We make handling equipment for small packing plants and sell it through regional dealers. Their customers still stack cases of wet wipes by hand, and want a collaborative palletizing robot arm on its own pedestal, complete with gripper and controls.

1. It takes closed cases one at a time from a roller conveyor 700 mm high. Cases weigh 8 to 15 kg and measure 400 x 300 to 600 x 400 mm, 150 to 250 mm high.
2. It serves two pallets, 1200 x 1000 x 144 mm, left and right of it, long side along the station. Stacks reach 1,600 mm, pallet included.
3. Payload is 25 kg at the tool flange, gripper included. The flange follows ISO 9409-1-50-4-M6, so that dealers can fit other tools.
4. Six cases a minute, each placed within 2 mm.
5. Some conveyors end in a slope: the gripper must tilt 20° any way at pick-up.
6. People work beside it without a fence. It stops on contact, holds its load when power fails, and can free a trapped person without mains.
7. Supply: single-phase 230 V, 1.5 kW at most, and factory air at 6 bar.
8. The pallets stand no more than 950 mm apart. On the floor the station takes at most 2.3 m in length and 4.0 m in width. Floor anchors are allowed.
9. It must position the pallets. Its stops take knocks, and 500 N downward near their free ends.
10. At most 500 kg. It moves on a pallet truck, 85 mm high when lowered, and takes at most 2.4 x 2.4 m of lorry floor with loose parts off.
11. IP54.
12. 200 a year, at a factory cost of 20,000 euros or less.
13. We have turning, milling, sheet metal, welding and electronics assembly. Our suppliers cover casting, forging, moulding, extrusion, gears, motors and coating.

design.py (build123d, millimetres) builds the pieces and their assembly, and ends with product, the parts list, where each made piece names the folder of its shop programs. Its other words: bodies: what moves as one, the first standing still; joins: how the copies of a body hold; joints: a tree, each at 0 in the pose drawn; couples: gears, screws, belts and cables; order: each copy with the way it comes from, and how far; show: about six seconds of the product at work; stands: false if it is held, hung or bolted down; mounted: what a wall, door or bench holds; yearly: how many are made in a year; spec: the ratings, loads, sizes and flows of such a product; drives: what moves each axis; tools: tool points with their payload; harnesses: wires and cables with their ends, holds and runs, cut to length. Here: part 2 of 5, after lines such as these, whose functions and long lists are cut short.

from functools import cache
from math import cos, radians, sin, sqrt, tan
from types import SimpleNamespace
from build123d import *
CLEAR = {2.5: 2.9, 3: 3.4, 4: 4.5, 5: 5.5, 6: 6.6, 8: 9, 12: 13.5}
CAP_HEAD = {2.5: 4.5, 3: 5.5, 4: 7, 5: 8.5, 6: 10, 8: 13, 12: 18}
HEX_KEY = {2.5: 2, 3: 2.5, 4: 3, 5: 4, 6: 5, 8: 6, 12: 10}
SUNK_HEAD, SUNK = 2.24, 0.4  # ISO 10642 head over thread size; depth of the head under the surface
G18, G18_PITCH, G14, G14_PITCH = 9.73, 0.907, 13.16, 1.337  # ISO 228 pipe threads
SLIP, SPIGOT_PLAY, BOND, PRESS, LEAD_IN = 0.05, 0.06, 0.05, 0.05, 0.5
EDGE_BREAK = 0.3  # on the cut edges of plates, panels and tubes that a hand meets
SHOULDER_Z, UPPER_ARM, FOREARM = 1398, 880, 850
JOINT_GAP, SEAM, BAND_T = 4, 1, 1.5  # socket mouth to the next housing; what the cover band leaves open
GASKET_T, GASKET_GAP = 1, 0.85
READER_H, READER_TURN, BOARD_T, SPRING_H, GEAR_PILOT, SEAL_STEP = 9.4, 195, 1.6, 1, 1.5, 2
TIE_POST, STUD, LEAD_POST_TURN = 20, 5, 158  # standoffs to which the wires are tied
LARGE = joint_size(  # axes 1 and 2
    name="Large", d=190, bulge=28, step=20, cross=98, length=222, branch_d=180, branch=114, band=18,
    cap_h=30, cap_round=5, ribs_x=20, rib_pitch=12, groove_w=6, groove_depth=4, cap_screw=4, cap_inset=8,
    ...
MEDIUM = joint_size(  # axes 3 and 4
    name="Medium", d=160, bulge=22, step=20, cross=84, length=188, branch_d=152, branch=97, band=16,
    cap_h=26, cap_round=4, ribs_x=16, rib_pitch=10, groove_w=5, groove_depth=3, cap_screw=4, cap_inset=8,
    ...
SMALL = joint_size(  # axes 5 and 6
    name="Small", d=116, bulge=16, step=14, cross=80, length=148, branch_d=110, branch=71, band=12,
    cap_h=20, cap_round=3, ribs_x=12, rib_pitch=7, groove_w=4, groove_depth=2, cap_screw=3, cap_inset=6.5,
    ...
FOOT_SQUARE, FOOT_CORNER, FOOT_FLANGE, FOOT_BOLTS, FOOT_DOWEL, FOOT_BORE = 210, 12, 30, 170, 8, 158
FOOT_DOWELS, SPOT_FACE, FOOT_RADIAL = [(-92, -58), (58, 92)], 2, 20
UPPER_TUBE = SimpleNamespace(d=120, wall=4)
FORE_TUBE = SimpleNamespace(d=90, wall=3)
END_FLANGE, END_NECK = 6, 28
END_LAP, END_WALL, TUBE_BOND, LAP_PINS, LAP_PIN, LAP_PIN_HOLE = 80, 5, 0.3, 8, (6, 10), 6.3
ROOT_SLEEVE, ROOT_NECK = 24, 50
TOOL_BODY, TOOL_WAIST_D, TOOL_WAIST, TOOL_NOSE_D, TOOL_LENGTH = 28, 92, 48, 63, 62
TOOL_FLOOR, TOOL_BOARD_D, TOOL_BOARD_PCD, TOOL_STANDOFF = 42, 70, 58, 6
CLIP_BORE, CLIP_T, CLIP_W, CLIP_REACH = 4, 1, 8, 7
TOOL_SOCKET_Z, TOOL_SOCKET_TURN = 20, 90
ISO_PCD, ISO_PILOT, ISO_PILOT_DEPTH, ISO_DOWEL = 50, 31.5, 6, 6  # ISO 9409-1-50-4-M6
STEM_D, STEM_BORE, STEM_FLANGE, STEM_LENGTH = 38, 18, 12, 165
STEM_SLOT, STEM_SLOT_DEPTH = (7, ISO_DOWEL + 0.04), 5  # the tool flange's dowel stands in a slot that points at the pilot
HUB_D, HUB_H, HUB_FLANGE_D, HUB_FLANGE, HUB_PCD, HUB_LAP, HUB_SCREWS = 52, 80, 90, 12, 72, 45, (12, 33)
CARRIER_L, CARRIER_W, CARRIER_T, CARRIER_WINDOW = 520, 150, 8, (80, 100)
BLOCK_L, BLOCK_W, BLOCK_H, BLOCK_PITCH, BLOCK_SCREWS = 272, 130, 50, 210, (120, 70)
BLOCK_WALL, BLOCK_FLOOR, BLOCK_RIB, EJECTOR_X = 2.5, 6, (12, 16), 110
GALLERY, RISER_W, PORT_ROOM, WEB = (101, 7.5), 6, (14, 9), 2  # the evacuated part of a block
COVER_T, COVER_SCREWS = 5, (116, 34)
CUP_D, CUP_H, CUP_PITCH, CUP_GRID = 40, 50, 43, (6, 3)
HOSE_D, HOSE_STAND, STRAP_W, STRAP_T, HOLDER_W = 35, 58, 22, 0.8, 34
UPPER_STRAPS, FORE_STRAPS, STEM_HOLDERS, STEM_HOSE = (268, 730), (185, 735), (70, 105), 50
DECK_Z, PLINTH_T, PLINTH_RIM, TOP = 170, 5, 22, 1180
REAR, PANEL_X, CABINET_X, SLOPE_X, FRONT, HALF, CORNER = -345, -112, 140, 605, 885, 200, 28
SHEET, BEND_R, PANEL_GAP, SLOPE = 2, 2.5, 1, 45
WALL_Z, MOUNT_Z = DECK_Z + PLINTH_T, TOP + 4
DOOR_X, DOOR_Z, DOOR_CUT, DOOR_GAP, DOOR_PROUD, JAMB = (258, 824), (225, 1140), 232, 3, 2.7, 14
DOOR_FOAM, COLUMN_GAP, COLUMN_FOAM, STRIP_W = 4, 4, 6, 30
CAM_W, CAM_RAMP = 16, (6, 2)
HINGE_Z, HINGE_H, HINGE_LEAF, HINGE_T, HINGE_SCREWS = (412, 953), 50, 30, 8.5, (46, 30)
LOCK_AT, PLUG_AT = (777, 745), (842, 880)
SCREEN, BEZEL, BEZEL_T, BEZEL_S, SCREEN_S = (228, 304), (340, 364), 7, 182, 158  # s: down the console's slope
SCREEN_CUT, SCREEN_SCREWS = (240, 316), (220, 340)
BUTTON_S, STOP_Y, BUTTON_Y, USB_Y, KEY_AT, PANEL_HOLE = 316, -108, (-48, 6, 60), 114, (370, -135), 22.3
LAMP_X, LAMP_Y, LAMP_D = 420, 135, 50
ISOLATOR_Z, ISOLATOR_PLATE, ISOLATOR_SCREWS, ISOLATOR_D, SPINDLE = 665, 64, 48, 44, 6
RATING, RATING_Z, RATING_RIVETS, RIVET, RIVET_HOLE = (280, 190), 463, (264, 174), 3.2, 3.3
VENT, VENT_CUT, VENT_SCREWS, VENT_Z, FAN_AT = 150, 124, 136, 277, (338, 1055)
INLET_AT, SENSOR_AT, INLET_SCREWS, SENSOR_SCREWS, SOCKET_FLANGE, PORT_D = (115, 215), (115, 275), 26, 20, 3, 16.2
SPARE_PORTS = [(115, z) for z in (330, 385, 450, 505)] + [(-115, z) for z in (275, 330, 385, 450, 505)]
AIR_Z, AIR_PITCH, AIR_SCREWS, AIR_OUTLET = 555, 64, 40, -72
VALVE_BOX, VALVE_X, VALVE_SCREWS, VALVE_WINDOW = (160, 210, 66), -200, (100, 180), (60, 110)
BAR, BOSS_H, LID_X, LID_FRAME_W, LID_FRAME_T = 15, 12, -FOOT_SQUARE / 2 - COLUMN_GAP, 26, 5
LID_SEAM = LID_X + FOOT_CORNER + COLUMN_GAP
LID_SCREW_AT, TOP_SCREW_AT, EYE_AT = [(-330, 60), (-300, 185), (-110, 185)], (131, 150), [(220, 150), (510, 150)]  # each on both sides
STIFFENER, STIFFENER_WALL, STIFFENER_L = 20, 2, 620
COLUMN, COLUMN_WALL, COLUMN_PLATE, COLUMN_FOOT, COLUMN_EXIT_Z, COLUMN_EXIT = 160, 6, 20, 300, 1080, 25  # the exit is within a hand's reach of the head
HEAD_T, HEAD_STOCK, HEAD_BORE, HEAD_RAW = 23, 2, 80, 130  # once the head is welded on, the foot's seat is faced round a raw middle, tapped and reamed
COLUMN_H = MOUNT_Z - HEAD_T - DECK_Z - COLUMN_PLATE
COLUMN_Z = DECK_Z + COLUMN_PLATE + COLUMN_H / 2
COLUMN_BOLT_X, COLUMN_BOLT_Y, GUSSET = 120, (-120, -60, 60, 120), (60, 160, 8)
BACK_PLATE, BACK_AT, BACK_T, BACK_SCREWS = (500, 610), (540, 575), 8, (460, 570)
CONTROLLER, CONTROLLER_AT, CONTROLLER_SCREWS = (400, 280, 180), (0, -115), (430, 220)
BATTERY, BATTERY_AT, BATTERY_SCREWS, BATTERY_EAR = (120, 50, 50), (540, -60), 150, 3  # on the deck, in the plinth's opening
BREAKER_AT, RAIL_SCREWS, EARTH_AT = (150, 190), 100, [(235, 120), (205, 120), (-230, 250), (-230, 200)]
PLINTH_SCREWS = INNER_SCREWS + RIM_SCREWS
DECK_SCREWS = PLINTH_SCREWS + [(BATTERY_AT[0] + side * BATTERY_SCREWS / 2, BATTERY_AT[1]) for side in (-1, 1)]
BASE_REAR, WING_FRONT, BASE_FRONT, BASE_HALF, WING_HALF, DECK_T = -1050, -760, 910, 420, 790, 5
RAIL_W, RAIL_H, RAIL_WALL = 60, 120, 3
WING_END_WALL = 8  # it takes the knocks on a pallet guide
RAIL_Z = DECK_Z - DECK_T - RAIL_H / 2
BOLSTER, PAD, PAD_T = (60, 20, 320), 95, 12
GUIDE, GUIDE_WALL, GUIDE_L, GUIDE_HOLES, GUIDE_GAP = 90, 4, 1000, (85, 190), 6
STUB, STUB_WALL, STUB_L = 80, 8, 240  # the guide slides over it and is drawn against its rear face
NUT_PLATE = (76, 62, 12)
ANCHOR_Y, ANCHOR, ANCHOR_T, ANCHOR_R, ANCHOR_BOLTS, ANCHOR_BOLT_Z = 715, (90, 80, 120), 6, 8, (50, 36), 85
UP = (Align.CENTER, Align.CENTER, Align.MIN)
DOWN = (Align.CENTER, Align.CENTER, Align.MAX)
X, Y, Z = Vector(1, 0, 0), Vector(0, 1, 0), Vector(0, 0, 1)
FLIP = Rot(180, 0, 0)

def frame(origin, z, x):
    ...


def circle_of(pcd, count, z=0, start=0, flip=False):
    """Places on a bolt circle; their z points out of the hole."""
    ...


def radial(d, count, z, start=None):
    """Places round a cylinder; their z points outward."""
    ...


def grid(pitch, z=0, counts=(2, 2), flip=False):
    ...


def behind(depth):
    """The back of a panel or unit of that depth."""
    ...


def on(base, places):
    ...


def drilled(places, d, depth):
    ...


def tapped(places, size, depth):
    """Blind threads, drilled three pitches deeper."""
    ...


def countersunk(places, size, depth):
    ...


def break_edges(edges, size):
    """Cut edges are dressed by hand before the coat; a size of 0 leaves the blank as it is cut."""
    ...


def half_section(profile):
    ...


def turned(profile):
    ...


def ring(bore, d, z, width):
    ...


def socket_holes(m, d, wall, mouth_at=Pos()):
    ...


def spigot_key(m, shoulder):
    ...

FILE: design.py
def tube_end_profile(m, tube):
    """A spigot for the housing's socket, a flange that flares into the tube, and the lap on which the tube is bonded."""
    lap, dish, tip = tube.d - 2 * tube.wall - TUBE_BOND, m.socket_d - 2 * m.rim, 0.5 - m.band
    bore = tube.d - 2 * tube.wall - 2 * END_WALL
    return [(dish, tip, LEAD_IN), (m.socket_d - SPIGOT_PLAY, tip, 1), (m.socket_d - SPIGOT_PLAY, 0), (m.branch_d - 2 * BAND_T, 0),
            (m.branch_d - 2 * BAND_T, JOINT_GAP - SEAM), (m.branch_d, JOINT_GAP - SEAM), (m.branch_d, END_FLANGE, -2),
            (tube.d, END_FLANGE + 6, -10), (tube.d, END_NECK), (lap, END_NECK), (lap, END_NECK + END_LAP, 1),
            (bore, END_NECK + END_LAP, 1), (bore, END_NECK + 1), (bore - 2, END_NECK), (bore - 2, 2, -3), (dish, -2)]


def lap_pins(tube, z):
    """Dowels, pressed into the lap and potted with the epoxy in wider holes of the tube; flush and painted over. They hold the link if its bond fails."""
    return radial(tube.d, LAP_PINS, z)


def lap_holes(tube, z):
    drilled(lap_pins(tube, z), LAP_PIN[0], tube.wall + END_WALL + 1)


def tube_end(m, tube):
    with BuildPart() as piece:
        revolve(half_section(tube_end_profile(m, tube)), Axis.Z)
        drilled(radial(m.socket_d, m.screws, -m.band / 2), m.screw, m.rim + 1)
        spigot_key(m, 0)
        lap_holes(tube, END_NECK + END_LAP / 2)
    return piece.part


def make_upper_arm_root():
    return tube_end(LARGE, UPPER_TUBE)


def make_upper_arm_tip():
    return tube_end(MEDIUM, UPPER_TUBE)


def make_forearm_tip():
    return tube_end(SMALL, FORE_TUBE)


def forearm_root_profile():
    m, tube = MEDIUM, FORE_TUBE
    lap, bore, end = tube.d - 2 * tube.wall - TUBE_BOND, tube.d - 2 * tube.wall - 2 * END_WALL, -ROOT_NECK - END_LAP
    return [(bore, end, 1), (lap, end, 1), (lap, -ROOT_NECK), (tube.d, -ROOT_NECK), (tube.d, -ROOT_SLEEVE - 10, -12),
            (m.branch_d, -ROOT_SLEEVE, -2), (m.branch_d, -m.band), (m.branch_d - 2 * BAND_T, -m.band), (m.branch_d - 2 * BAND_T, 0),
            (m.socket_d, 0, LEAD_IN), (m.socket_d, -m.band - 1), (bore - 2, -ROOT_SLEEVE - 2, -4), (bore - 2, -ROOT_NECK), (bore, -ROOT_NECK - 1)]


def make_forearm_root():
    with BuildPart() as piece:
        revolve(half_section(forearm_root_profile()), Axis.Z)
        socket_holes(MEDIUM, MEDIUM.branch_d, 8)
        lap_holes(FORE_TUBE, -ROOT_NECK - END_LAP / 2)
    return piece.part


UPPER_TUBE.length = UPPER_ARM - LARGE.branch - MEDIUM.branch - 2 * END_NECK
FORE_TUBE.length = FOREARM - MEDIUM.cross - JOINT_GAP - ROOT_NECK - SMALL.branch - END_NECK


def tube_pins(tube):
    return [*lap_pins(tube, END_LAP / 2), *lap_pins(tube, tube.length - END_LAP / 2)]


def link_tube(tube):
    with BuildPart() as piece:
        add(ring(tube.d - 2 * tube.wall, tube.d, 0, tube.length))
        break_edges(piece.edges().filter_by(GeomType.CIRCLE), EDGE_BREAK)
        drilled(tube_pins(tube), LAP_PIN_HOLE, tube.wall + 1)
    return piece.part


def make_upper_arm_tube():
    return link_tube(UPPER_TUBE)


def make_forearm_tube():
    return link_tube(FORE_TUBE)


def tool_flange_profile():
    m, face = SMALL, -TOOL_LENGTH
    return [(ISO_PILOT, face, LEAD_IN), (TOOL_NOSE_D, face, 1), (TOOL_NOSE_D, -TOOL_WAIST, -3), (TOOL_WAIST_D, -TOOL_WAIST, 2),
            (TOOL_WAIST_D, -TOOL_BODY - 8, -2), (m.branch_d, -TOOL_BODY, -2), (m.branch_d, -m.band), (m.branch_d - 2 * BAND_T, -m.band),
            (m.branch_d - 2 * BAND_T, 0), (m.socket_d, 0, LEAD_IN), (m.socket_d, 2 - TOOL_BODY), (TOOL_BOARD_D + 8, -TOOL_BODY - 6),
            (TOOL_BOARD_D + 8, -TOOL_FLOOR), (0, -TOOL_FLOOR), (0, face + ISO_PILOT_DEPTH), (ISO_PILOT, face + ISO_PILOT_DEPTH)]


TOOL_SOCKET = radial(SMALL.branch_d, 1, -TOOL_SOCKET_Z, TOOL_SOCKET_TURN)[0]


def make_tool_flange():
    with BuildPart() as piece:
        revolve(half_section(tool_flange_profile()), Axis.Z)
        tapped(circle_of(ISO_PCD, 4, -TOOL_LENGTH, 45, flip=True), 6, 10)
        drilled(circle_of(ISO_PCD, 1, -TOOL_LENGTH, flip=True), ISO_DOWEL, 8)
        tapped(circle_of(TOOL_BOARD_PCD, 3, -TOOL_FLOOR, 30), 3, 5.5)  # they end beside the nose's root
        drilled([TOOL_SOCKET], 8, 8)
        socket_holes(SMALL, SMALL.branch_d, 8)
    return piece.part


def make_tool_board():
    with BuildPart() as piece:
        Cylinder(TOOL_BOARD_D / 2, BOARD_T, align=UP)
        drilled(circle_of(TOOL_BOARD_PCD, 3, BOARD_T, 30), 3.2, BOARD_T)
    return piece.part


def make_tool_socket():
    return turned([(0, -9), (8, -9), (8, 0), (12, 0), (12, 4), (10, 4), (10, 14, 1), (0, 14)])


# ================================================================ gripper
def stem_profile():
    pilot = ISO_PILOT - 0.03
    return [(STEM_BORE, -STEM_LENGTH), (STEM_D - SLIP, -STEM_LENGTH, 1), (STEM_D - SLIP, -STEM_FLANGE, -0.8), (TOOL_NOSE_D, -STEM_FLANGE, 1),
            (TOOL_NOSE_D, 0, LEAD_IN), (pilot, 0), (pilot, ISO_PILOT_DEPTH - 1, LEAD_IN), (STEM_BORE, ISO_PILOT_DEPTH - 1)]


def hub_screws(d, top):
    return [place for depth in HUB_SCREWS for place in radial(d, 2, top - depth, 0)]


def make_stem():
    with BuildPart() as piece:
        revolve(half_section(stem_profile()), Axis.Z)
        drilled(circle_of(ISO_PCD, 4, 0, 45), CLEAR[6], STEM_FLANGE)
        drilled(circle_of(ISO_PCD, 1), ISO_DOWEL - 0.2, STEM_FLANGE)
        with BuildSketch():
            with Locations(*circle_of(ISO_PCD, 1)):
                SlotOverall(*STEM_SLOT)
        extrude(amount=-STEM_SLOT_DEPTH, mode=Mode.SUBTRACT)
        chamfer(piece.edges(Select.LAST).group_by(Axis.Z)[-1], LEAD_IN)
        drilled(hub_screws(STEM_D, HUB_LAP - STEM_LENGTH), 6, 12)
    return piece.part


def hub_profile():
    return [(STEM_D - 8, 0), (HUB_FLANGE_D, 0, LEAD_IN), (HUB_FLANGE_D, HUB_FLANGE, 1), (HUB_D, HUB_FLANGE, -3), (HUB_D, HUB_H, 1),
            (STEM_D, HUB_H, LEAD_IN), (STEM_D, HUB_H - HUB_LAP), (STEM_D - 8, HUB_H - HUB_LAP)]


def make_stem_hub():
    with BuildPart() as piece:
        revolve(half_section(hub_profile()), Axis.Z)
        drilled(circle_of(HUB_PCD, 4, HUB_FLANGE, 45), 6, HUB_FLANGE)
        countersunk(hub_screws(HUB_D, HUB_H), 6, 9)
    return piece.part


BLOCKS = grid((0, BLOCK_PITCH), counts=(1, 3))


def make_carrier(edge_break=EDGE_BREAK):
    with BuildPart() as piece:
        with BuildSketch():
            RectangleRounded(CARRIER_W, CARRIER_L, 10)
            with GridLocations(0, BLOCK_PITCH + 20, 1, 2):
                RectangleRounded(*CARRIER_WINDOW, 15, mode=Mode.SUBTRACT)
        extrude(amount=CARRIER_T)
        break_edges(piece.edges().filter_by(Plane.XY), edge_break)
        for block in BLOCKS:
            drilled(on(block, grid(BLOCK_SCREWS, CARRIER_T)), CLEAR[6], CARRIER_T)
        countersunk(circle_of(HUB_PCD, 4, 0, 45, flip=True), 6, CARRIER_T)
    return piece.part


BLOCK_ENDS = [frame((side * BLOCK_L / 2, 0, -BLOCK_H / 2), X * side, Y * side) for side in (1, -1)]
CUPS = grid((CUP_PITCH, CUP_PITCH), -BLOCK_H, CUP_GRID, flip=True)


def gallery(grow=0):
    """A flat way over the cups, and a riser to the ejector's port."""
    floor, port = BLOCK_WALL - BLOCK_H / 2, BLOCK_H / 2 - 7 - PORT_ROOM[1] / 2
    with BuildSketch() as way_in:
        with Locations((0, floor + GALLERY[1] / 2)):
            Rectangle(GALLERY[0] + 4 * grow, GALLERY[1] + 2 * grow)
        with Locations((0, (floor + port) / 2)):
            Rectangle(RISER_W + 2 * grow, port - floor)
        with Locations((0, port)):
            Rectangle(PORT_ROOM[0] + 2 * grow, PORT_ROOM[1] + 2 * grow)
    return way_in.sketch


def block_void(evacuated):
    """The hollows of the block's profile, about its middle: the small one that is evacuated, or the two idle ones beside it."""
    with BuildSketch() as void:
        if evacuated:
            add(gallery())
        else:
            Rectangle(BLOCK_W - 2 * BLOCK_WALL - 1, BLOCK_H - 2 * BLOCK_WALL)
            add(gallery(WEB), mode=Mode.SUBTRACT)
        with GridLocations(BLOCK_W, BLOCK_H, 2, 2):  # lands for the cover screws
            Rectangle(22, 24, mode=Mode.SUBTRACT)
        with Locations((0, -BLOCK_H / 2)), GridLocations(CUP_PITCH, 0, CUP_GRID[1], 1):  # lands for the cups
            Rectangle(15, 2 * BLOCK_FLOOR, mode=Mode.SUBTRACT)
        with Locations((0, BLOCK_H / 2)):  # lands for the ejector and the carrier screws
            Rectangle(24, 14, mode=Mode.SUBTRACT)
            with GridLocations(BLOCK_SCREWS[1], 0, 2, 1):
                Rectangle(BLOCK_RIB[0], 2 * BLOCK_RIB[1], mode=Mode.SUBTRACT)
        fillet(void.vertices(), 1.5)
    return void.sketch


def block_section():
    with BuildSketch() as section:
        RectangleRounded(BLOCK_W, BLOCK_H, 3)
        with Locations((0, 6)), GridLocations(BLOCK_W, 0, 2, 1):
            Circle(1.2, mode=Mode.SUBTRACT)
        add([block_void(True), block_void(False)], mode=Mode.SUBTRACT)
    return section.sketch


def make_cup_block():
    with BuildPart() as piece:
        extrude(BLOCK_ENDS[0] * block_section(), -BLOCK_L)
        drilled(CUPS, G18, BLOCK_FLOOR)
        drilled([Pos(EJECTOR_X, 0, 0)], G14, 8)
        tapped(grid(BLOCK_SCREWS), 6, 9.5)
        for end in BLOCK_ENDS:
            tapped(on(end, grid(COVER_SCREWS)), 4, 12)
    return piece.part


def make_block_cover():
    with BuildPart() as piece:
        with BuildSketch():
            RectangleRounded(BLOCK_W, BLOCK_H, 3)
        extrude(amount=COVER_T)
        drilled(grid(COVER_SCREWS, COVER_T), CLEAR[4], COVER_T)
    return piece.part


def make_block_gasket():
    with BuildPart() as piece:
        with BuildSketch():
            RectangleRounded(BLOCK_W, BLOCK_H, 3)
            add(block_void(True), mode=Mode.SUBTRACT)
        extrude(amount=GASKET_T)
        drilled(grid(COVER_SCREWS, GASKET_T), CLEAR[4], GASKET_T)
    return piece.part


def make_suction_cup():
    """Bellows cup with 2.5 folds on its G1/8 nipple."""
    folds = [(20, 16), (CUP_D - 2, 23), (24, 29), (CUP_D - 2, 36), (24, 42)]
    return turned([(5, -6), (G18, -6), (G18, 0), (16, 0), (16, 5), (20, 5), *folds, (CUP_D, CUP_H), (CUP_D - 4, CUP_H),
                   *[(d - 5, z) for d, z in folds[::-1]], (5, 14)])


GAUGE_PORT = radial(34, 1, 10, 90)[0]


def make_ejector():
    with BuildPart() as piece:
        revolve(half_section([(7, -7), (G14, -7), (G14, 0), (18, 0), (18, 30, 1), (14, 30), (14, 42, 1), (7, 42)]), Axis.Z)
        with Locations(*radial(14, 1, 18, 0)):  # silencer
            Cylinder(6, 14, align=UP)
        with Locations(GAUGE_PORT):
            Cylinder(4.5, 10, align=DOWN)
    return piece.part


def make_strap(tube):
    """Stainless band round a link tube, with its worm housing beside the holder."""
    with BuildPart() as piece:
        add(ring(tube.d, tube.d + 2 * STRAP_T, -STRAP_W / 2, STRAP_W))
        with Locations(*radial(tube.d + STRAP_T, 1, 0, 38)):
            Box(14, 24, 10, align=UP)
    return piece.part


def make_hose_holder(tube):
    with BuildPart() as piece:
        with BuildSketch():
            with Locations((tube.d / 2 + HOSE_STAND, 0)):
                RectangleRounded(HOSE_D + 16, HOSE_D + 18, 14)
            with Locations((tube.d / 2 + HOSE_STAND / 2, 0)):
                Rectangle(HOSE_STAND, 26)
            with Locations((tube.d / 2, 0)):
                RectangleRounded(24, 38, 4)
            Circle(tube.d / 2, mode=Mode.SUBTRACT)
            with Locations((tube.d / 2 + HOSE_STAND, 0)):
                Circle(HOSE_D / 2, mode=Mode.SUBTRACT)
        extrude(amount=HOLDER_W / 2, both=True)
        Cylinder(tube.d / 2 + STRAP_T, STRAP_W, mode=Mode.SUBTRACT)
    return piece.part


def make_stem_holder():
    with BuildPart() as piece:
        with BuildSketch():
            with Locations((STEM_HOSE / 2, 0)):
                SlotCenterToCenter(STEM_HOSE, STEM_D + 10)
            Circle((STEM_D - SLIP) / 2, mode=Mode.SUBTRACT)
            with Locations((STEM_HOSE, 0)):
                Circle(HOSE_D / 2, mode=Mode.SUBTRACT)
        extrude(amount=12, both=True)
    return piece.part


# ================================================================ fasteners
@cache
def make_screw(standard, size, length):
    head = {"ISO4762": [(size, 0), (CAP_HEAD[size], 0), (CAP_HEAD[size], size, size / 10), (0, size)],
            "ISO7380": [(size, 0), (1.9 * size, 0), (1.9 * size, 0.15 * size), (1.5 * size, 0.4 * size), (0.8 * size, 0.55 * size), (0, 0.55 * size)],
            "ISO10642": [(size, -0.62 * size), (SUNK_HEAD * size, 0), (0, 0)],
            "ISO4017": [(size, 0), (0, 0)]}[standard]
    with BuildPart() as piece:
        revolve(half_section([(0, -length), (size, -length), *head]), Axis.Z)
        with BuildSketch(Plane.XY.offset(head[-1][1])):
            flats = {"ISO4762": HEX_KEY[size], "ISO4017": CAP_HEAD[size]}.get(standard, 0.8 * HEX_KEY[size])
            RegularPolygon(flats / 2, 6, major_radius=False)
        if standard == "ISO4017":
            extrude(amount=0.65 * size)
        else:
            extrude(amount=-0.45 * size, mode=Mode.SUBTRACT)
    return piece.part


def make_standoff(length):
    with BuildPart() as piece:
        with BuildSketch():
            RegularPolygon(2.75, 6, major_radius=False)
        extrude(amount=length)
        Cylinder(1.5, STUD, align=DOWN)
        drilled([Pos(0, 0, length)], 3, 5.2)
    return piece.part


def make_cable_clip():
    middle = CLIP_BORE / 2 + CLIP_T
    with BuildPart() as piece:
        with BuildSketch(Plane.XZ):
            with Locations((-CLIP_REACH, middle)):
                Circle(middle)
            with Locations((-CLIP_REACH, 0)):
                Rectangle(CLIP_REACH + CLIP_W / 2, 2 * CLIP_T, align=(Align.MIN, Align.MIN))
            with Locations((-CLIP_REACH, middle)):
                Circle(CLIP_BORE / 2, mode=Mode.SUBTRACT)
        extrude(amount=CLIP_W / 2, both=True)
        drilled([Pos(0, 0, 2 * CLIP_T)], CLEAR[3], 2 * CLIP_T)
    return piece.part


def make_dowel(d, length):
    return turned([(0, 0), (d, 0, LEAD_IN), (d, length, LEAD_IN), (0, length)])


def make_blind_rivet():
    """Set in two sheets, with the end of its mandrel in it."""
    back = -2 * SHEET
    return turned([(0, back - 4.5), (2.9, back - 4.5, 0.6), (2.9, back - RIVET), (3.5, back - RIVET), (4.6, back - 1.2), (4.6, back), (RIVET, back), (RIVET, 0),
                   (6.7, 0), (6.7, 0.45), (4.3, 1.1), (2, 1.3), (2, 0.4), (0, 0.4)])


def make_earth_lock_washer():
    return ring(5.3, 10, 0, 1)


def make_panel_nut(size):
    with BuildPart() as piece:
        with BuildSketch():
            RegularPolygon(size / 2 + 1.5, 6, major_radius=False)
            Circle(size / 2, mode=Mode.SUBTRACT)
        extrude(amount=4)
    return piece.part


# ================================================================ base and column
def box_tube(w, h, wall, length, mitres=(0, 0)):
    """Hollow section along x about its middle, w along y; a mitre lengthens the +y side at its end."""
    with BuildPart() as piece:
        with BuildSketch(Plane.YZ):
            RectangleRounded(w, h, 1.5 * wall)
            RectangleRounded(w - 2 * wall, h - 2 * wall, 0.5 * wall, mode=Mode.SUBTRACT)
        extrude(amount=length / 2 + w, both=True)
        for side, mitre in zip((-1, 1), mitres):
            split(bisect_by=Plane((side * length / 2, 0, 0), z_dir=(side, -tan(radians(mitre)), 0)), keep=Keep.BOTTOM)
    return piece.part


RAILS = {  # length on the centre line, mitres
    "Front rail": (2 * BASE_HALF - RAIL_W, (45, 45)),
    "Side rail": (BASE_FRONT - WING_FRONT, (-45, 45)),
    "Wing rail": (WING_HALF - BASE_HALF, (-45, 45)),
    "Wing end": (WING_FRONT - BASE_REAR - RAIL_W, (45, 45)),
    "Rear rail": (2 * WING_HALF - RAIL_W, (45, 45)),
    "Cross rail": (2 * (BASE_HALF - RAIL_W), (0, 0)),
    "Column tie": (2 * COLUMN_BOLT_X + BOLSTER[0], (0, 0)),
    "Rear tie": (WING_FRONT - BASE_REAR - 2 * RAIL_W, (0, 0))}
RAIL_VENT = [behind(RAIL_H / 2)]  # in rails that are welded shut
WING_X = (WING_FRONT + BASE_REAR) / 2
ANCHOR_HOLES = [place for x in (-ANCHOR_Y, ANCHOR_Y) for place in on(frame((x, RAIL_W / 2, ANCHOR_BOLT_Z - RAIL_Z), Y, X), grid(ANCHOR_BOLTS))]
COLUMN_BOLTS = [Pos(x, y) for x in (-COLUMN_BOLT_X, COLUMN_BOLT_X) for y in COLUMN_BOLT_Y]


def base_rail(name, holes=(), wall=RAIL_WALL):
    with BuildPart() as piece:
        add(box_tube(RAIL_W, RAIL_H, wall, *RAILS[name]))
        if holes:
            drilled(holes, CLEAR[8], wall)
    return piece.part


def make_front_rail():
    return base_rail("Front rail")


def make_side_rail():
    return base_rail("Side rail")


def make_wing_rail():
    return base_rail("Wing rail")


def make_wing_end():
    return base_rail("Wing end", wall=WING_END_WALL)


def make_rear_rail():
    return base_rail("Rear rail", ANCHOR_HOLES)


def make_cross_rail():
    return base_rail("Cross rail", RAIL_VENT)


def make_column_tie():
    return base_rail("Column tie", RAIL_VENT)


def make_rear_tie():
    return base_rail("Rear tie", RAIL_VENT)


def make_deck(edge_break=EDGE_BREAK):
    side = [(BASE_REAR, -WING_HALF), (WING_FRONT, -WING_HALF), (WING_FRONT, -BASE_HALF), (BASE_FRONT, -BASE_HALF)]
    with BuildPart() as piece:
        with BuildSketch() as plan:
            Polygon(*side, *[(x, -y) for x, y in side[::-1]], align=None)
            fillet(plan.vertices(), 4)
        extrude(amount=-DECK_T)
        break_edges(piece.edges().filter_by(Plane.XY), edge_break)
        drilled(COLUMN_BOLTS, CLEAR[12], DECK_T)
        drilled([Pos(*at) for at in DECK_SCREWS], 5, DECK_T)
    return piece.part


BOLSTER_THREADS = [Pos(0, y, BOLSTER[1] / 2) for y in COLUMN_BOLT_Y]


def make_bolster():
    with BuildPart() as piece:
        Box(BOLSTER[0], BOLSTER[2], BOLSTER[1])
        drilled(BOLSTER_THREADS, 12, BOLSTER[1])
    return piece.part


def make_foot_pad():
    with BuildPart() as piece:
        with BuildSketch():
            with Locations((PAD / 2 - 25, PAD / 2 - 25)):
                RectangleRounded(PAD, PAD, 8)
        extrude(amount=-PAD_T)
        drilled([Pos()], 16, PAD_T)
    return piece.part


def make_levelling_foot():
    with BuildPart() as piece:
        revolve(half_section([(0, 0), (80, 0), (80, 5), (30, 14), (16, 14), (16, 100), (0, 100)]), Axis.Z)
        with BuildSketch(Plane.XY.offset(14)):
            RegularPolygon(12, 6, major_radius=False)
        extrude(amount=9)
    return piece.part


def make_foot_nut():
    with BuildPart() as piece:
        with BuildSketch():
            RegularPolygon(12, 6, major_radius=False)
            Circle(8, mode=Mode.SUBTRACT)
        extrude(amount=8)
    return piece.part


GUIDE_SCREWS = [frame((at - GUIDE_GAP - GUIDE_L / 2, GUIDE / 2, 0), Y, X) for at in GUIDE_HOLES]
STUB_THREADS = [frame((at - STUB_L / 2, STUB / 2, 0), Y, X) for at in GUIDE_HOLES]


def make_pallet_guide():
    with BuildPart() as piece:
        add(box_tube(GUIDE, GUIDE, GUIDE_WALL, GUIDE_L))
        break_edges([edge for end in piece.faces().filter_by(Axis.X) for edge in end.outer_wire().edges()], EDGE_BREAK)
        drilled(GUIDE_SCREWS, CLEAR[8], GUIDE_WALL)
    return piece.part


def make_guide_stub():
    with BuildPart() as piece:
        add(box_tube(STUB, STUB, STUB_WALL, STUB_L))
        drilled(STUB_THREADS, 8, STUB_WALL)
    return piece.part


def make_nut_plate():
    with BuildPart() as piece:
        with BuildSketch():
            RectangleRounded(*NUT_PLATE[:2], 6)
        extrude(amount=-NUT_PLATE[2])
        drilled(grid(ANCHOR_BOLTS), 8, NUT_PLATE[2])
    return piece.part


def make_tube_plug():  # its ribs are drawn as one plain shank
    with BuildPart() as piece:
        with BuildSketch():
            RectangleRounded(GUIDE, GUIDE, 1.5 * GUIDE_WALL)
        extrude(amount=4)
        with BuildSketch():
            RectangleRounded(GUIDE - 2 * GUIDE_WALL + 0.06, GUIDE - 2 * GUIDE_WALL + 0.06, GUIDE_WALL)
            RectangleRounded(GUIDE - 4 * GUIDE_WALL, GUIDE - 4 * GUIDE_WALL, 1, mode=Mode.SUBTRACT)
        extrude(amount=-18)
    return piece.part


def folded(points, t=SHEET, radius=BEND_R):
    """Section of a bent sheet whose outside runs through the points and turns left at each."""
    outside = [Vector(*point) for point in points]
    normals = [Z.cross((b - a).normalized()) for a, b in zip(outside, outside[1:])]
    inside = [point + (a + b) * (t / (1 + a.dot(b))) for point, a, b in zip(outside, normals[:1] + normals, normals + normals[-1:])]
    with BuildSketch() as section:
        with BuildLine():
            FilletPolyline(*outside, radius=radius + t)
            Line(outside[-1], inside[-1])
            FilletPolyline(*inside[::-1], radius=radius)
            Line(inside[0], outside[0])
        make_face()
    return section.sketch


ANCHOR_FOLD = [(0, ANCHOR[2]), (0, 0), (ANCHOR[1], 0)]
ANCHOR_FACE = frame((ANCHOR_T, ANCHOR_BOLT_Z, 0), X, Z)


def make_anchor_bracket():
    with BuildPart() as piece:
        extrude(folded(ANCHOR_FOLD, ANCHOR_T, ANCHOR_R), ANCHOR[0] / 2, both=True)
        with BuildSketch(Plane(ANCHOR_FACE)):  # slots, so that it follows the levelling
            with Locations(*grid(ANCHOR_BOLTS)):
                SlotCenterToCenter(12, CLEAR[8], rotation=90)
        extrude(amount=-ANCHOR_T, mode=Mode.SUBTRACT)
        drilled([frame((ANCHOR[1] - 25, ANCHOR_T, 0), Y, X)], 14, ANCHOR_T)
    return piece.part


COLUMN_PORT = frame((COLUMN_EXIT_Z - COLUMN_Z, 0, COLUMN / 2), Z, X)


def make_column():
    with BuildPart() as piece:
        add(box_tube(COLUMN, COLUMN, COLUMN_WALL, COLUMN_H))
        drilled([COLUMN_PORT], COLUMN_EXIT, COLUMN_WALL)
    return piece.part


def make_column_foot():
    with BuildPart() as piece:
        with BuildSketch():
            RectangleRounded(COLUMN_FOOT, COLUMN_FOOT, 15)
        extrude(amount=-COLUMN_PLATE)
        drilled(COLUMN_BOLTS, CLEAR[12], COLUMN_PLATE)
    return piece.part


def head_outline():
    with BuildSketch() as outline:
        RectangleRounded(FOOT_SQUARE, FOOT_SQUARE, FOOT_CORNER)
        Circle(HEAD_BORE / 2, mode=Mode.SUBTRACT)
    return outline.sketch


def make_column_head():
    with BuildPart() as piece:
        extrude(head_outline(), -HEAD_T)
        add(ring(HEAD_BORE, HEAD_RAW, 0, HEAD_STOCK))
        drilled(grid((FOOT_BOLTS, FOOT_BOLTS)), 12, HEAD_T)
        drilled([Pos(*at) for at in FOOT_DOWELS], FOOT_DOWEL, HEAD_T)
    return piece.part


def make_gusset():
    width, height, t = GUSSET
    with BuildPart() as piece:
        with BuildSketch():
            Polygon((12, 0), (width, 0), (width, 12), (12, height), (0, height), (0, 12), align=None)
        extrude(amount=t / 2, both=True)
    return piece.part


def make_grommet():
    return turned([(19, -COLUMN_WALL - 2), (27, -COLUMN_WALL - 2), (28, -COLUMN_WALL), (COLUMN_EXIT, -COLUMN_WALL), (COLUMN_EXIT, 0), (30, 0), (30, 2), (19, 2)])

# ================================================================ pedestal: sheet metal
def near_wall(x, z):
    return frame((x, -HALF, z), -Y, X)


def far_wall(x, z):
    return frame((x, HALF, z), Y, -X)


def front_wall(z):
    return frame((FRONT, 0, z), X, Y)


def rear_wall(y, z):
    return frame((REAR, y, z), -X, -Y)


def slope(s, y=0):
    return Pos(SLOPE_X, y, TOP) * Rot(0, SLOPE, 0) * Pos(s, 0, 0)


def slope_z(x):
    """Height of the console's underside."""
    return TOP - (x - SLOPE_X) * tan(radians(SLOPE)) - SHEET / cos(radians(SLOPE))


SHELL_FOLD = [(CABINET_X, -HALF), (FRONT - CORNER, -HALF), (FRONT, CORNER - HALF), (FRONT, HALF - CORNER), (FRONT - CORNER, HALF), (CABINET_X, HALF)]
SHROUD_FOLD = [(PANEL_X, HALF), (REAR + CORNER, HALF), (REAR, HALF - CORNER), (REAR, CORNER - HALF), (REAR + CORNER, -HALF), (PANEL_X, -HALF)]
CONSOLE_FOLD = [(FRONT, TOP - (FRONT - SLOPE_X) * tan(radians(SLOPE))), (SLOPE_X, TOP), (CABINET_X, TOP)]
HINGES = [near_wall(DOOR_X[0] + DOOR_GAP / 2, z) for z in HINGE_Z]
LAMPS = [Pos(LAMP_X, y, TOP) for y in (-LAMP_Y, LAMP_Y)]
LID_SCREWS, TOP_SCREWS, EYES = ([Pos(x, side * y, TOP) for x, y in spots for side in (-1, 1)] for spots in (LID_SCREW_AT, [TOP_SCREW_AT], EYE_AT))
FRAME_THREADS = on(Pos(0, 0, -SHEET), LID_SCREWS)
SOCKET_THREADS = [*on(rear_wall(*INLET_AT), grid((INLET_SCREWS,) * 2)), *on(rear_wall(*SENSOR_AT), grid((SENSOR_SCREWS,) * 2))]
STRIP_X = CABINET_X - PANEL_GAP / 2
STRIP_THREADS = on(Pos(-STRIP_X, 0, -TOP), TOP_SCREWS)


def leaf_screws(side, z=0):
    return on(Pos(side * HINGE_SCREWS[0] / 2, 0, z), grid(HINGE_SCREWS, counts=(1, 2)))


def door_outline(grow, out=0):
    """The doorway, larger by grow all round, on a plane that stands out from the near wall."""
    left, right, low, high = DOOR_X[0] - grow, DOOR_X[1] + grow, DOOR_Z[0] - grow, DOOR_Z[1] + grow
    cut = DOOR_CUT + grow * (2 - sqrt(2))
    with BuildSketch(Plane.XZ.offset(HALF + out)) as outline:
        Polygon((left, low), (right, low), (right, high - cut), (right - cut, high), (left, high), align=None)
        fillet(outline.vertices(), 3)
    return outline.sketch


def cut_edges(faces):
    """The long edges of those faces of a sheet that the laser has cut."""
    cut = [face for face in faces if face.geom_type == GeomType.PLANE and face.area < SHEET * face.outer_wire().length / 2]
    return [edge for face in cut for edge in face.edges() if edge.length > 5 * SHEET]


def vent_opening(place):
    with Locations(place):
        Box(VENT_CUT, VENT_CUT, 2 * SHEET, mode=Mode.SUBTRACT)
    drilled(on(place, grid((VENT_SCREWS, VENT_SCREWS))), CLEAR[4], SHEET)


def make_cabinet_shell(edge_break=EDGE_BREAK):
    setback = (BEND_R + SHEET) * tan(radians(22.5))
    side_end, facet = FRONT - CORNER - setback, CORNER * sqrt(2)
    shoulder, knee = slope_z(FRONT - CORNER + setback), SLOPE_X - SHEET * tan(radians(SLOPE / 2))
    with BuildPart() as piece:
        extrude(Pos(0, 0, WALL_Z) * folded(SHELL_FOLD), shoulder - WALL_Z, dir=Z)
        for side in (-1, 1):  # the corner facets fall with the console
            with BuildSketch(Plane((FRONT - CORNER, side * HALF, 0), x_dir=(1, -side, 0), z_dir=(-side, -1, 0))):
                Polygon((setback, shoulder), (facet - setback, slope_z(FRONT)), (facet + 9, slope_z(FRONT)), (facet + 9, shoulder), align=None)
            extrude(amount=12, both=True, mode=Mode.SUBTRACT)
        with Locations((FRONT, 0, slope_z(FRONT))):
            Box(4 * SHEET, 2 * (HALF - CORNER - setback), CORNER, align=UP, mode=Mode.SUBTRACT)
        with BuildSketch(Plane.XZ.offset(HALF - SHEET), Plane.XZ.offset(-HALF)) as cheek:
            Polygon((CABINET_X, shoulder), (side_end, shoulder), (side_end, slope_z(side_end)), (knee, TOP - SHEET), (CABINET_X, TOP - SHEET), align=None)
            fillet(cheek.vertices().group_by(Axis.Y)[-1].sort_by(Axis.X)[-1], BEND_R)
        extrude(amount=SHEET)
        extrude(door_outline(0), -SHEET, mode=Mode.SUBTRACT)
        doorway, foot, back = piece.faces(Select.LAST), piece.faces().sort_by(Axis.Z)[0], piece.faces().group_by(Axis.X)[0]
        break_edges(cut_edges([*doorway, foot, *back, *piece.faces().group_by(Axis.Z)[-1]]), edge_break)
        for hinge in HINGES:
            drilled(on(hinge, leaf_screws(-1)), CLEAR[5], SHEET)
        drilled([near_wall(*PLUG_AT)], 10, SHEET)
        drilled([front_wall(ISOLATOR_Z)], ISOLATOR_D + 1, SHEET)
        drilled(on(front_wall(ISOLATOR_Z), grid((ISOLATOR_SCREWS, ISOLATOR_SCREWS))), CLEAR[4], SHEET)
        drilled(on(front_wall(RATING_Z), grid(RATING_RIVETS)), RIVET_HOLE, SHEET)
        vent_opening(front_wall(VENT_Z))
        vent_opening(far_wall(*FAN_AT))
    return piece.part


def make_console(edge_break=EDGE_BREAK):
    length, cut = (FRONT - SLOPE_X) / cos(radians(SLOPE)), CORNER / cos(radians(SLOPE))
    with BuildPart() as piece:
        extrude(Plane.XZ * folded(CONSOLE_FOLD), HALF, both=True)
        with BuildSketch(Plane(slope(length))):
            Polygon((0, HALF - CORNER), (0, HALF), (-cut, HALF), align=None)
            mirror(about=Plane.XZ)
        extrude(amount=-SHEET, dir=Plane(slope(0)).z_dir, mode=Mode.SUBTRACT)
        break_edges(cut_edges(piece.faces()), edge_break)
        with BuildSketch(Plane(slope(SCREEN_S))):
            RectangleRounded(*SCREEN_CUT, 2)
        extrude(amount=-SHEET, mode=Mode.SUBTRACT)
        drilled(on(slope(SCREEN_S), grid(SCREEN_SCREWS)), CLEAR[4], SHEET)
        drilled([*LAMPS, *[slope(BUTTON_S, y) for y in (STOP_Y, *BUTTON_Y)]], PANEL_HOLE, SHEET)
        drilled([slope(*KEY_AT)], PORT_D, SHEET)
        drilled(EYES, CLEAR[8], SHEET)
    return piece.part


def make_column_shroud(edge_break=EDGE_BREAK):
    with BuildPart() as piece:
        extrude(Pos(0, 0, WALL_Z) * folded(SHROUD_FOLD), TOP - SHEET - WALL_Z, dir=Z)
        break_edges(cut_edges(piece.faces()), edge_break)
        drilled([rear_wall(*at) for at in (SENSOR_AT, *SPARE_PORTS)], PORT_D, SHEET)
        drilled(SOCKET_THREADS, 3, SHEET)
        drilled([rear_wall(*INLET_AT), rear_wall(AIR_OUTLET, AIR_Z)], PANEL_HOLE, SHEET)
        drilled(on(rear_wall(0, AIR_Z), grid((AIR_SCREWS, 0), counts=(2, 1))), CLEAR[5], SHEET)
    return piece.part


def make_side_panel(edge_break=EDGE_BREAK):
    with BuildPart() as piece:
        Box(CABINET_X - PANEL_GAP - PANEL_X, TOP - SHEET - WALL_Z, SHEET, align=DOWN)
        break_edges(piece.edges().filter_by(Plane.XY), edge_break)
    return piece.part


def make_side_strip():
    with BuildPart() as piece:
        Box(STRIP_W, TOP - SHEET - WALL_Z, SHEET, align=DOWN)
    return piece.part


def make_top_strip():
    with BuildPart() as piece:
        Box(STRIP_W, 2 * (HALF - 2 * SHEET), SHEET, align=DOWN)
        drilled(STRIP_THREADS, 4, SHEET)
    return piece.part


def make_shroud_top(edge_break=EDGE_BREAK):
    """The fixed top round the column's head, open toward the lid."""
    with BuildPart() as piece:
        with BuildSketch(Plane.XY.offset(TOP)):
            with Locations((LID_SEAM, 0)):
                Rectangle(CABINET_X - PANEL_GAP - LID_SEAM, 2 * HALF, align=(Align.MIN, Align.CENTER))
            RectangleRounded(-2 * LID_X, -2 * LID_X, FOOT_CORNER + COLUMN_GAP, mode=Mode.SUBTRACT)
        extrude(amount=-SHEET)
        break_edges(piece.edges().filter_by(Plane.XY), edge_break)
        drilled(TOP_SCREWS, CLEAR[4], SHEET)
    return piece.part


def lid_outline(front, inset=0):
    """The shroud's plan as far as x = front."""
    rear, half, corner = REAR + inset, HALF - inset, CORNER - inset * (2 - sqrt(2))
    return [(front, half), (rear + corner, half), (rear, half - corner), (rear, corner - half), (rear + corner, -half), (front, -half)]


def lid_rim(front, inset, z):
    """A band along the lid's edge, open where the column's head and its seal stand."""
    with BuildSketch(Plane.XY.offset(z)) as rim:
        Polygon(*lid_outline(front, inset), align=None)
        Polygon(*lid_outline(LID_SEAM - LID_FRAME_W, SHEET + LID_FRAME_W), align=None, mode=Mode.SUBTRACT)
        with Locations((LID_SEAM, 0)):
            Rectangle(4 * LID_FRAME_W, FOOT_SQUARE + 2 * COLUMN_FOAM - 1, mode=Mode.SUBTRACT)
        fillet(rim.vertices().filter_by_position(Axis.X, REAR, REAR + 2 * CORNER), BEND_R + 1)
    return rim.sketch


def make_lid_frame():
    with BuildPart() as piece:
        extrude(lid_rim(LID_SEAM + LID_FRAME_W / 2, SHEET, TOP - SHEET), LID_FRAME_T, dir=-Z)
        drilled(FRAME_THREADS, 5, LID_FRAME_T)
    return piece.part


def make_lid_gasket():
    with BuildPart() as piece:
        extrude(lid_rim(LID_SEAM, 0, TOP - SHEET), GASKET_T, dir=Z)
        drilled(LID_SCREWS, CLEAR[5], SHEET)
    return piece.part


def make_shroud_lid(edge_break=EDGE_BREAK):
    """Unscrewed, it draws off to the rear with the valve box, while the arm stays in place."""
    with BuildPart() as piece:
        with BuildSketch(Plane.XY.offset(TOP)):
            Polygon(*lid_outline(LID_SEAM), align=None)
            RectangleRounded(-2 * LID_X, -2 * LID_X, FOOT_CORNER + COLUMN_GAP, mode=Mode.SUBTRACT)
            with Locations((VALVE_X, 0)):
                RectangleRounded(*VALVE_WINDOW, 10, mode=Mode.SUBTRACT)
        extrude(amount=-SHEET)
        break_edges(piece.edges().filter_by(Plane.XY), edge_break)
        drilled(LID_SCREWS + on(Pos(VALVE_X, 0, TOP), grid(VALVE_SCREWS)), CLEAR[5], SHEET)
    return piece.part


def make_column_seal():
    with BuildPart() as piece:
        with BuildSketch(Plane.XY.offset(TOP + 1)):
            RectangleRounded(FOOT_SQUARE + 2 * COLUMN_FOAM, FOOT_SQUARE + 2 * COLUMN_FOAM, FOOT_CORNER + COLUMN_FOAM)
            RectangleRounded(FOOT_SQUARE, FOOT_SQUARE, FOOT_CORNER, mode=Mode.SUBTRACT)
        extrude(amount=-10)
    return piece.part


def make_plinth(edge_break=EDGE_BREAK):
    with BuildPart() as piece:
        with BuildSketch():
            with Locations(((FRONT + REAR) / 2, 0)):
                RectangleRounded(FRONT - REAR + 2 * PLINTH_RIM, 2 * (HALF + PLINTH_RIM), 30)
                RectangleRounded(FRONT - REAR - 80, 230, 20, mode=Mode.SUBTRACT)
            RectangleRounded(COLUMN_FOOT + 20, COLUMN_FOOT + 20, 20, mode=Mode.SUBTRACT)
        extrude(amount=-PLINTH_T)
        break_edges(piece.edges().filter_by(Plane.XY), edge_break)
        drilled([Pos(*at) for at in PLINTH_SCREWS], CLEAR[5], PLINTH_T)
    return piece.part


BEARER_THREADS = grid(BACK_SCREWS, BAR / 2, (2, 1))


def make_plate_bearer():
    with BuildPart() as piece:
        Box(BACK_PLATE[0], BAR, BAR)
        drilled(BEARER_THREADS, 5, BAR)
    return piece.part


def tapped_boss(size):
    with BuildPart() as piece:
        Box(BAR, BAR, BOSS_H, align=DOWN)
        drilled([Pos()], size, BOSS_H)
    return piece.part


def make_earth_boss():
    return tapped_boss(5)


def make_eye_boss():
    """For the eye bolts by which the cabinet is lowered over the column; a button screw closes it afterwards."""
    return tapped_boss(8)


def make_door_stiffener():
    return box_tube(STIFFENER, STIFFENER, STIFFENER_WALL, STIFFENER_L)


def make_door_jamb():
    with BuildPart() as piece:
        extrude(door_outline(JAMB - 4, -SHEET), -SHEET)
        extrude(door_outline(-JAMB, -SHEET), -SHEET, mode=Mode.SUBTRACT)
    return piece.part


def make_door_seal():
    with BuildPart() as piece:
        extrude(door_outline(-DOOR_GAP - 1, -SHEET), DOOR_FOAM)
        extrude(door_outline(-JAMB, -SHEET), DOOR_FOAM, mode=Mode.SUBTRACT)
    return piece.part


def make_door(edge_break=EDGE_BREAK):
    with BuildPart() as piece:
        extrude(door_outline(-DOOR_GAP, DOOR_PROUD), -SHEET)
        break_edges(piece.edges().filter_by(Plane.XZ), edge_break)
        for hinge in HINGES:
            drilled(on(hinge, leaf_screws(1, DOOR_PROUD)), CLEAR[5], SHEET)
        drilled([near_wall(*LOCK_AT) * Pos(0, 0, DOOR_PROUD)], PANEL_HOLE, SHEET)
    return piece.part


BACK_THREADS = [*on(Pos(*CONTROLLER_AT), grid(CONTROLLER_SCREWS)), *on(Pos(*BREAKER_AT), grid((RAIL_SCREWS, 0), counts=(2, 1))),
                *[Pos(*at) for at in EARTH_AT]]


def make_back_plate(edge_break=EDGE_BREAK):
    with BuildPart() as piece:
        with BuildSketch():
            RectangleRounded(*BACK_PLATE, 5)
        extrude(amount=-BACK_T)
        break_edges(piece.edges().filter_by(Plane.XY), edge_break)
        drilled(grid(BACK_SCREWS), CLEAR[5], BACK_T)
        drilled(BACK_THREADS, 5, BACK_T)
    return piece.part


def make_rating_plate():
    with BuildPart() as piece:
        with BuildSketch():
            RectangleRounded(*RATING, 3)
        extrude(amount=SHEET)
        drilled(grid(RATING_RIVETS, SHEET), RIVET_HOLE + 0.2, SHEET)
    return piece.part


# ================================================================ pedestal: bought units, each on z = 0 with z out of its panel
def make_hinge_leaf(side):
    """The frame's leaf (-1) has the outer knuckles and the pin, the door's leaf (1) the middle knuckle."""
    base = DOOR_PROUD if side > 0 else 0
    with BuildPart() as piece:
        with BuildSketch(Plane.XY.offset(base)):
            with Locations((side * (HINGE_LEAF + 1) / 2, 0)):
                RectangleRounded(HINGE_LEAF - 1, HINGE_H, 2)
        extrude(amount=HINGE_T - base + 1.5)
        with Locations(Pos(0, 0, HINGE_T + 2) * Rot(90, 0, 0)):
            if side < 0:
                Cylinder(6, HINGE_H)
                Cylinder(6.3, HINGE_H / 2 + 0.2, mode=Mode.SUBTRACT)
                Cylinder(2.5, HINGE_H)
            else:
                Cylinder(6.3, HINGE_H, mode=Mode.SUBTRACT)
                Cylinder(6, HINGE_H / 2)
                with Locations((5, -3.5)):
                    Box(5, 6, HINGE_H / 2)
                Cylinder(2.55, HINGE_H, mode=Mode.SUBTRACT)
        drilled([place * FLIP for place in leaf_screws(side, base)], 5, 6.6)
    return piece.part


def make_lock_body():
    return turned([(12.1, -18), (22, -18), (22, 0), (28, 0), (28, 4, 1.5), (16.1, 4), (16.1, 0), (12.1, 0)])


def make_lock_insert():
    with BuildPart() as piece:
        revolve(half_section([(0, -18.1), (12, -18.1), (12, 0.1), (16, 0.1), (16, 4), (0, 4)]), Axis.Z)
        Box(8, 8, 20.8, align=DOWN)
        drilled([behind(20.8)], 6, 9)
        with Locations((0, 0, 4)):
            Box(2, 9, 5, mode=Mode.SUBTRACT)
    return piece.part


def make_lock_cam():
    behind = -DOOR_PROUD - 2 * SHEET  # the tongue bears on the back of the jamb
    with BuildPart() as piece:
        revolve(half_section([(0, -21), (18, -21), (18, -18.1), (0, -18.1)]), Axis.Z)
        with BuildSketch(Plane.XZ):
            Polygon((0, -21), (20, -21), (31, behind - 3), (45, behind - 3), (45, behind), (29, behind), (18, -18.1), (0, -18.1), align=None)
        extrude(amount=CAM_W / 2, both=True)
        with BuildSketch(Plane.YZ):  # ramps that draw the door onto its seal
            Polygon((CAM_W / 2 - CAM_RAMP[0], behind), (CAM_W / 2, behind - CAM_RAMP[1]), (CAM_W / 2, behind), align=None)
            mirror(about=Plane.YZ)
        extrude(amount=50, mode=Mode.SUBTRACT)
        Box(8, 8, 21, align=DOWN, mode=Mode.SUBTRACT)
    return piece.part


def make_panel_bezel():
    with BuildPart() as piece:
        with BuildSketch():
            with Locations((BEZEL_S - SCREEN_S, 0)):
                RectangleRounded(*BEZEL, 18)
        extrude(amount=BEZEL_T)
        chamfer(piece.edges().group_by(Axis.Z)[-1], 1.5)
        Box(SCREEN_CUT[0] - 3, SCREEN_CUT[1] - 3, 45, align=DOWN)
        with Locations((0, 0, BEZEL_T)):
            Box(SCREEN[0] + 2.4, SCREEN[1] + 2.4, 3, align=DOWN, mode=Mode.SUBTRACT)
        drilled([Pos(BUTTON_S - SCREEN_S, y, BEZEL_T) for y in (STOP_Y, *BUTTON_Y)], PANEL_HOLE, BEZEL_T)
        with Locations((BUTTON_S - SCREEN_S, USB_Y, BEZEL_T)):  # cap of the panel's USB socket
            add(turned([(0, 0), (29, 0), (29, 3, 0.5), (25, 3), (25, 8, -1.5), (0, 8)]))
        drilled(grid(SCREEN_SCREWS, flip=True), 4, 5.5)
    return piece.part


def make_panel_glass():
    with BuildPart() as piece:
        with Locations((0, 0, BEZEL_T)):
            Box(*SCREEN, 2, align=DOWN)
    return piece.part


def make_glass_tape():
    with BuildPart() as piece:
        with BuildSketch(Plane.XY.offset(BEZEL_T - 3)):
            Rectangle(*SCREEN)
            offset(amount=-6, mode=Mode.SUBTRACT)
        extrude(amount=1)
    return piece.part


def panel_unit(thread, length, head):
    """A unit that goes through a round hole and takes a nut behind."""
    return turned([(0, -length), (thread, -length), (thread, 0), *head])


def make_stop_body():
    return panel_unit(22, 45, [(50, 0), (50, 3), (36, 5), (34, 16), (0, 16)])


def make_stop_head():
    return turned([(0, 16), (22, 16), (22, 22), (40, 22), (40, 33, -4), (20, 36), (0, 36)])


def make_push_button():
    return panel_unit(22, 38, [(29, 0), (29, 4, 1.5), (21, 4), (21, 6, 1), (0, 6)])


def make_key_switch():
    with BuildPart() as piece:
        add(panel_unit(16, 30, [(19, 0), (19, 4, 1), (0, 4)]))
        with BuildSketch(Plane.XZ):  # the key
            Rectangle(7, 20, align=(Align.CENTER, Align.MIN))
            with Locations((0, 28)):
                Circle(11)
            with Locations((0, 33)):
                Circle(2.5, mode=Mode.SUBTRACT)
        extrude(amount=1, both=True)
    return piece.part


def make_lamp_base():
    return panel_unit(22, 20, [(LAMP_D, 0), (LAMP_D, 18), (0, 18)])


def make_lamp_dome():
    return turned([(0, 18), (LAMP_D - 2, 18), (LAMP_D - 2, 44, -22), (0, 44)])


def flange_socket(d, length, screws, nose):
    """Wired outside, then pushed in and screwed from outside; nose: its diameter, bore and height."""
    with BuildPart() as piece:
        with BuildSketch():
            RectangleRounded(screws + 8, screws + 8, 3)
        extrude(amount=SOCKET_FLANGE)
        Cylinder(d / 2, length, align=DOWN)
        add(ring(nose[1], nose[0], SOCKET_FLANGE, nose[2]))
        drilled(grid((screws, screws), SOCKET_FLANGE), CLEAR[3], SOCKET_FLANGE)
    return piece.part


def make_mains_inlet():
    return flange_socket(22, 22, INLET_SCREWS, (24, 19, 11))


def make_sensor_socket():
    return flange_socket(16, 14, SENSOR_SCREWS, (16, 13, 7))


def snap_plug(hole, head):
    return turned([(0, 0), (hole - 2, 0), (hole - 2, -7), (hole - 0.8, -7), (hole + 0.7, -SHEET - 0.1), (hole - 0.2, -SHEET - 0.1), (hole - 0.2, 0),
                   (head, 0), (head, 2.5, 1), (hole - 2, 2.5), (hole - 2, 1.5), (0, 1.5)])


def make_blanking_plug():
    return snap_plug(PORT_D, 22)


def make_hole_plug():
    return snap_plug(10, 18)


def make_air_grommet():
    return turned([(15, -SHEET - 2), (PANEL_HOLE + 2, -SHEET - 2), (PANEL_HOLE + 3, -SHEET), (PANEL_HOLE + 0.2, -SHEET), (PANEL_HOLE + 0.2, 0),
                   (PANEL_HOLE + 6, 0), (PANEL_HOLE + 6, 2), (15, 2)])


def make_isolator_body():
    with BuildPart() as piece:
        with BuildSketch():
            RectangleRounded(ISOLATOR_PLATE + 2, ISOLATOR_PLATE + 2, 6)
        extrude(amount=9)
        add(make_isolator_plate(), mode=Mode.SUBTRACT)
        Cylinder(ISOLATOR_D / 2, 55, align=DOWN)
        Box(SPINDLE, SPINDLE, 20, align=UP)
        drilled(grid((ISOLATOR_SCREWS, ISOLATOR_SCREWS), flip=True), 4, 6)
    return piece.part


def make_isolator_plate():
    with BuildPart() as piece:
        with BuildSketch(Plane.XY.offset(8)):
            RectangleRounded(ISOLATOR_PLATE - 2, ISOLATOR_PLATE - 2, 5)
            Circle(SPINDLE, mode=Mode.SUBTRACT)
        extrude(amount=3)
    return piece.part


def make_isolator_knob():
    with BuildPart() as piece:
        revolve(half_section([(0, 11), (48, 11), (44, 24, -3), (0, 24)]), Axis.Z)
        with BuildSketch(Plane.XY.offset(20)):
            RectangleRounded(14, 44, 4)
        extrude(amount=36, taper=3)
        with Locations((0, 0, 46)):  # padlock eye
            Box(20, 20, 7, mode=Mode.SUBTRACT)
        Box(SPINDLE, SPINDLE, 20, align=UP, mode=Mode.SUBTRACT)
    return piece.part


def make_vent_grille():
    with BuildPart() as piece:
        with BuildSketch():
            RectangleRounded(VENT, VENT, 5)
        extrude(amount=9)
        chamfer(piece.edges().group_by(Axis.Z)[-1], 2)
        Box(VENT_CUT - 1, VENT_CUT - 1, 14, align=DOWN)
        with Locations((0, 0, 3)):
            Box(VENT_CUT - 8, VENT_CUT - 8, 17, align=DOWN, mode=Mode.SUBTRACT)
        with Locations(*[place * Rot(35, 0, 0) for place in grid((0, 10), 6, (1, 11))]):  # louvres
            Box(VENT_CUT - 10, 5, 14, mode=Mode.SUBTRACT)
        drilled(grid((VENT_SCREWS, VENT_SCREWS), flip=True), 4, 7)
    return piece.part


def make_fan():
    with BuildPart() as piece:
        with BuildSketch(Plane.XY.offset(-14)):
            RectangleRounded(120, 120, 5)
            Circle(57, mode=Mode.SUBTRACT)
            Circle(22)
            with PolarLocations(39, 7):
                Rectangle(39, 14)
        extrude(amount=-25)
    return piece.part


AIR_BONNET = frame((-AIR_PITCH / 2, 22, 38), Y, X)


def make_air_unit():
    """Filter regulator and mist separator on their bracket, with the inlet coupling and the outlet elbow through the wall."""
    with BuildPart() as piece:
        Box(AIR_SCREWS + 20, 30, 14, align=UP)
        with Locations((0, 0, 38)):
            Box(AIR_PITCH + 50, 44, 48)
            Cylinder(9, 2 * -AIR_OUTLET + 22, rotation=(0, 90, 0))
        with Locations((-AIR_OUTLET, 0, 38)):
            Cylinder(8, 55, align=DOWN)
        with Locations(*[Pos(x, -22, 38) * Rot(90, 0, 0) for x in (-AIR_PITCH / 2, AIR_PITCH / 2)]):
            add(turned([(0, 0), (42, 0), (42, 90, -14), (10, 90), (10, 102), (0, 102)]))
        with Locations(AIR_BONNET):
            Cylinder(15, 18, align=UP)
        with Locations((-AIR_PITCH / 2, 0, 62)):  # gauge
            Cylinder(16, 10, align=UP)
        drilled(grid((AIR_SCREWS, 0), counts=(2, 1), flip=True), 5, 9)
    return piece.part


def make_air_knob():
    with BuildPart() as piece:
        with Locations(AIR_BONNET):
            add(turned([(0, 18), (30, 18), (30, 0), (40, 0), (40, 20), (35, 22), (34, 62, -3), (0, 62)]))
    return piece.part


VALVE_GLAND = frame((70, VALVE_BOX[1] / 2 + 40, VALVE_BOX[2] / 2), X, Y)
VALVE_COVER_SCREWS = [*[frame((-VALVE_BOX[0] / 2, 74, z), -X, Y) for z in (10, VALVE_BOX[2] - 10)],
                      *[frame((x, VALVE_BOX[1] / 2, 14), Y, X) for x in (-65, -35)]]


def make_valve_box():
    with BuildPart() as piece:
        Box(*VALVE_BOX, align=UP)
        fillet(piece.edges().filter_by_position(Axis.Z, 1, VALVE_BOX[2]), 3)
        with BuildSketch(Plane(VALVE_GLAND)):  # the conduit's elbow
            Circle(HOSE_D / 2 + 4)
        revolve(axis=Axis((VALVE_GLAND.position.X, VALVE_BOX[1] / 2, 0), Z), revolution_arc=90)
        drilled(grid(VALVE_SCREWS, flip=True), 5, 9)
        drilled(VALVE_COVER_SCREWS, 4, 9)
    return piece.part


def make_vacuum_switch():
    with BuildPart() as piece:
        with Locations(frame((-VALVE_BOX[0] / 2, 0, VALVE_BOX[2] / 2), -X, Y)):
            Box(36, 36, 20, align=UP)
            with Locations((0, 3, 20)):
                Box(26, 16, 2, mode=Mode.SUBTRACT)
    return piece.part


CONTROLLER_SOCKETS = {"arm": (-170, 150), "arm signals": (-120, 150), "valves": (-150, 80), "sensor": (-170, 30), "lamps": (-105, 40), "console": (-40, 40),
                      "screen data": (15, 80), "screen power": (55, 40), "mains": (160, 70), "battery": (-120, 150)}  # along the face, out from the plate


def controller_socket(name):
    """The battery's is in the bottom face, the others are on top."""
    (along, out), side = CONTROLLER_SOCKETS[name], -1 if name == "battery" else 1
    return frame((along, side * (CONTROLLER[1] / 2 + 4), out), Y * side, X)


def make_controller():
    with BuildPart() as piece:
        Box(*CONTROLLER, align=UP)
        fillet(piece.edges().filter_by(Axis.Z), 5)
        Box(CONTROLLER_SCREWS[0] + 20, CONTROLLER_SCREWS[1] + 30, SHEET, align=UP)
        drilled(grid(CONTROLLER_SCREWS, SHEET), CLEAR[5], SHEET)
        for name in CONTROLLER_SOCKETS:
            with Locations(controller_socket(name)):
                Box({"console": 70, "valves": 54}.get(name, 40), 20, 4, align=DOWN)
        with Locations(*grid((14, 0), CONTROLLER[2], (12, 1))):  # cooling slots
            Box(5, 160, 4, mode=Mode.SUBTRACT)
    return piece.part


BATTERY_EARS = grid((BATTERY_SCREWS, 0), counts=(2, 1))


def make_release_battery():
    with BuildPart() as piece:
        Box(*BATTERY, align=UP)
        fillet(piece.edges().filter_by(Axis.Z), 4)
        Box(BATTERY_SCREWS + 14, 24, BATTERY_EAR, align=UP)
        drilled(on(Pos(0, 0, BATTERY_EAR), BATTERY_EARS), CLEAR[5], BATTERY_EAR)
    return piece.part
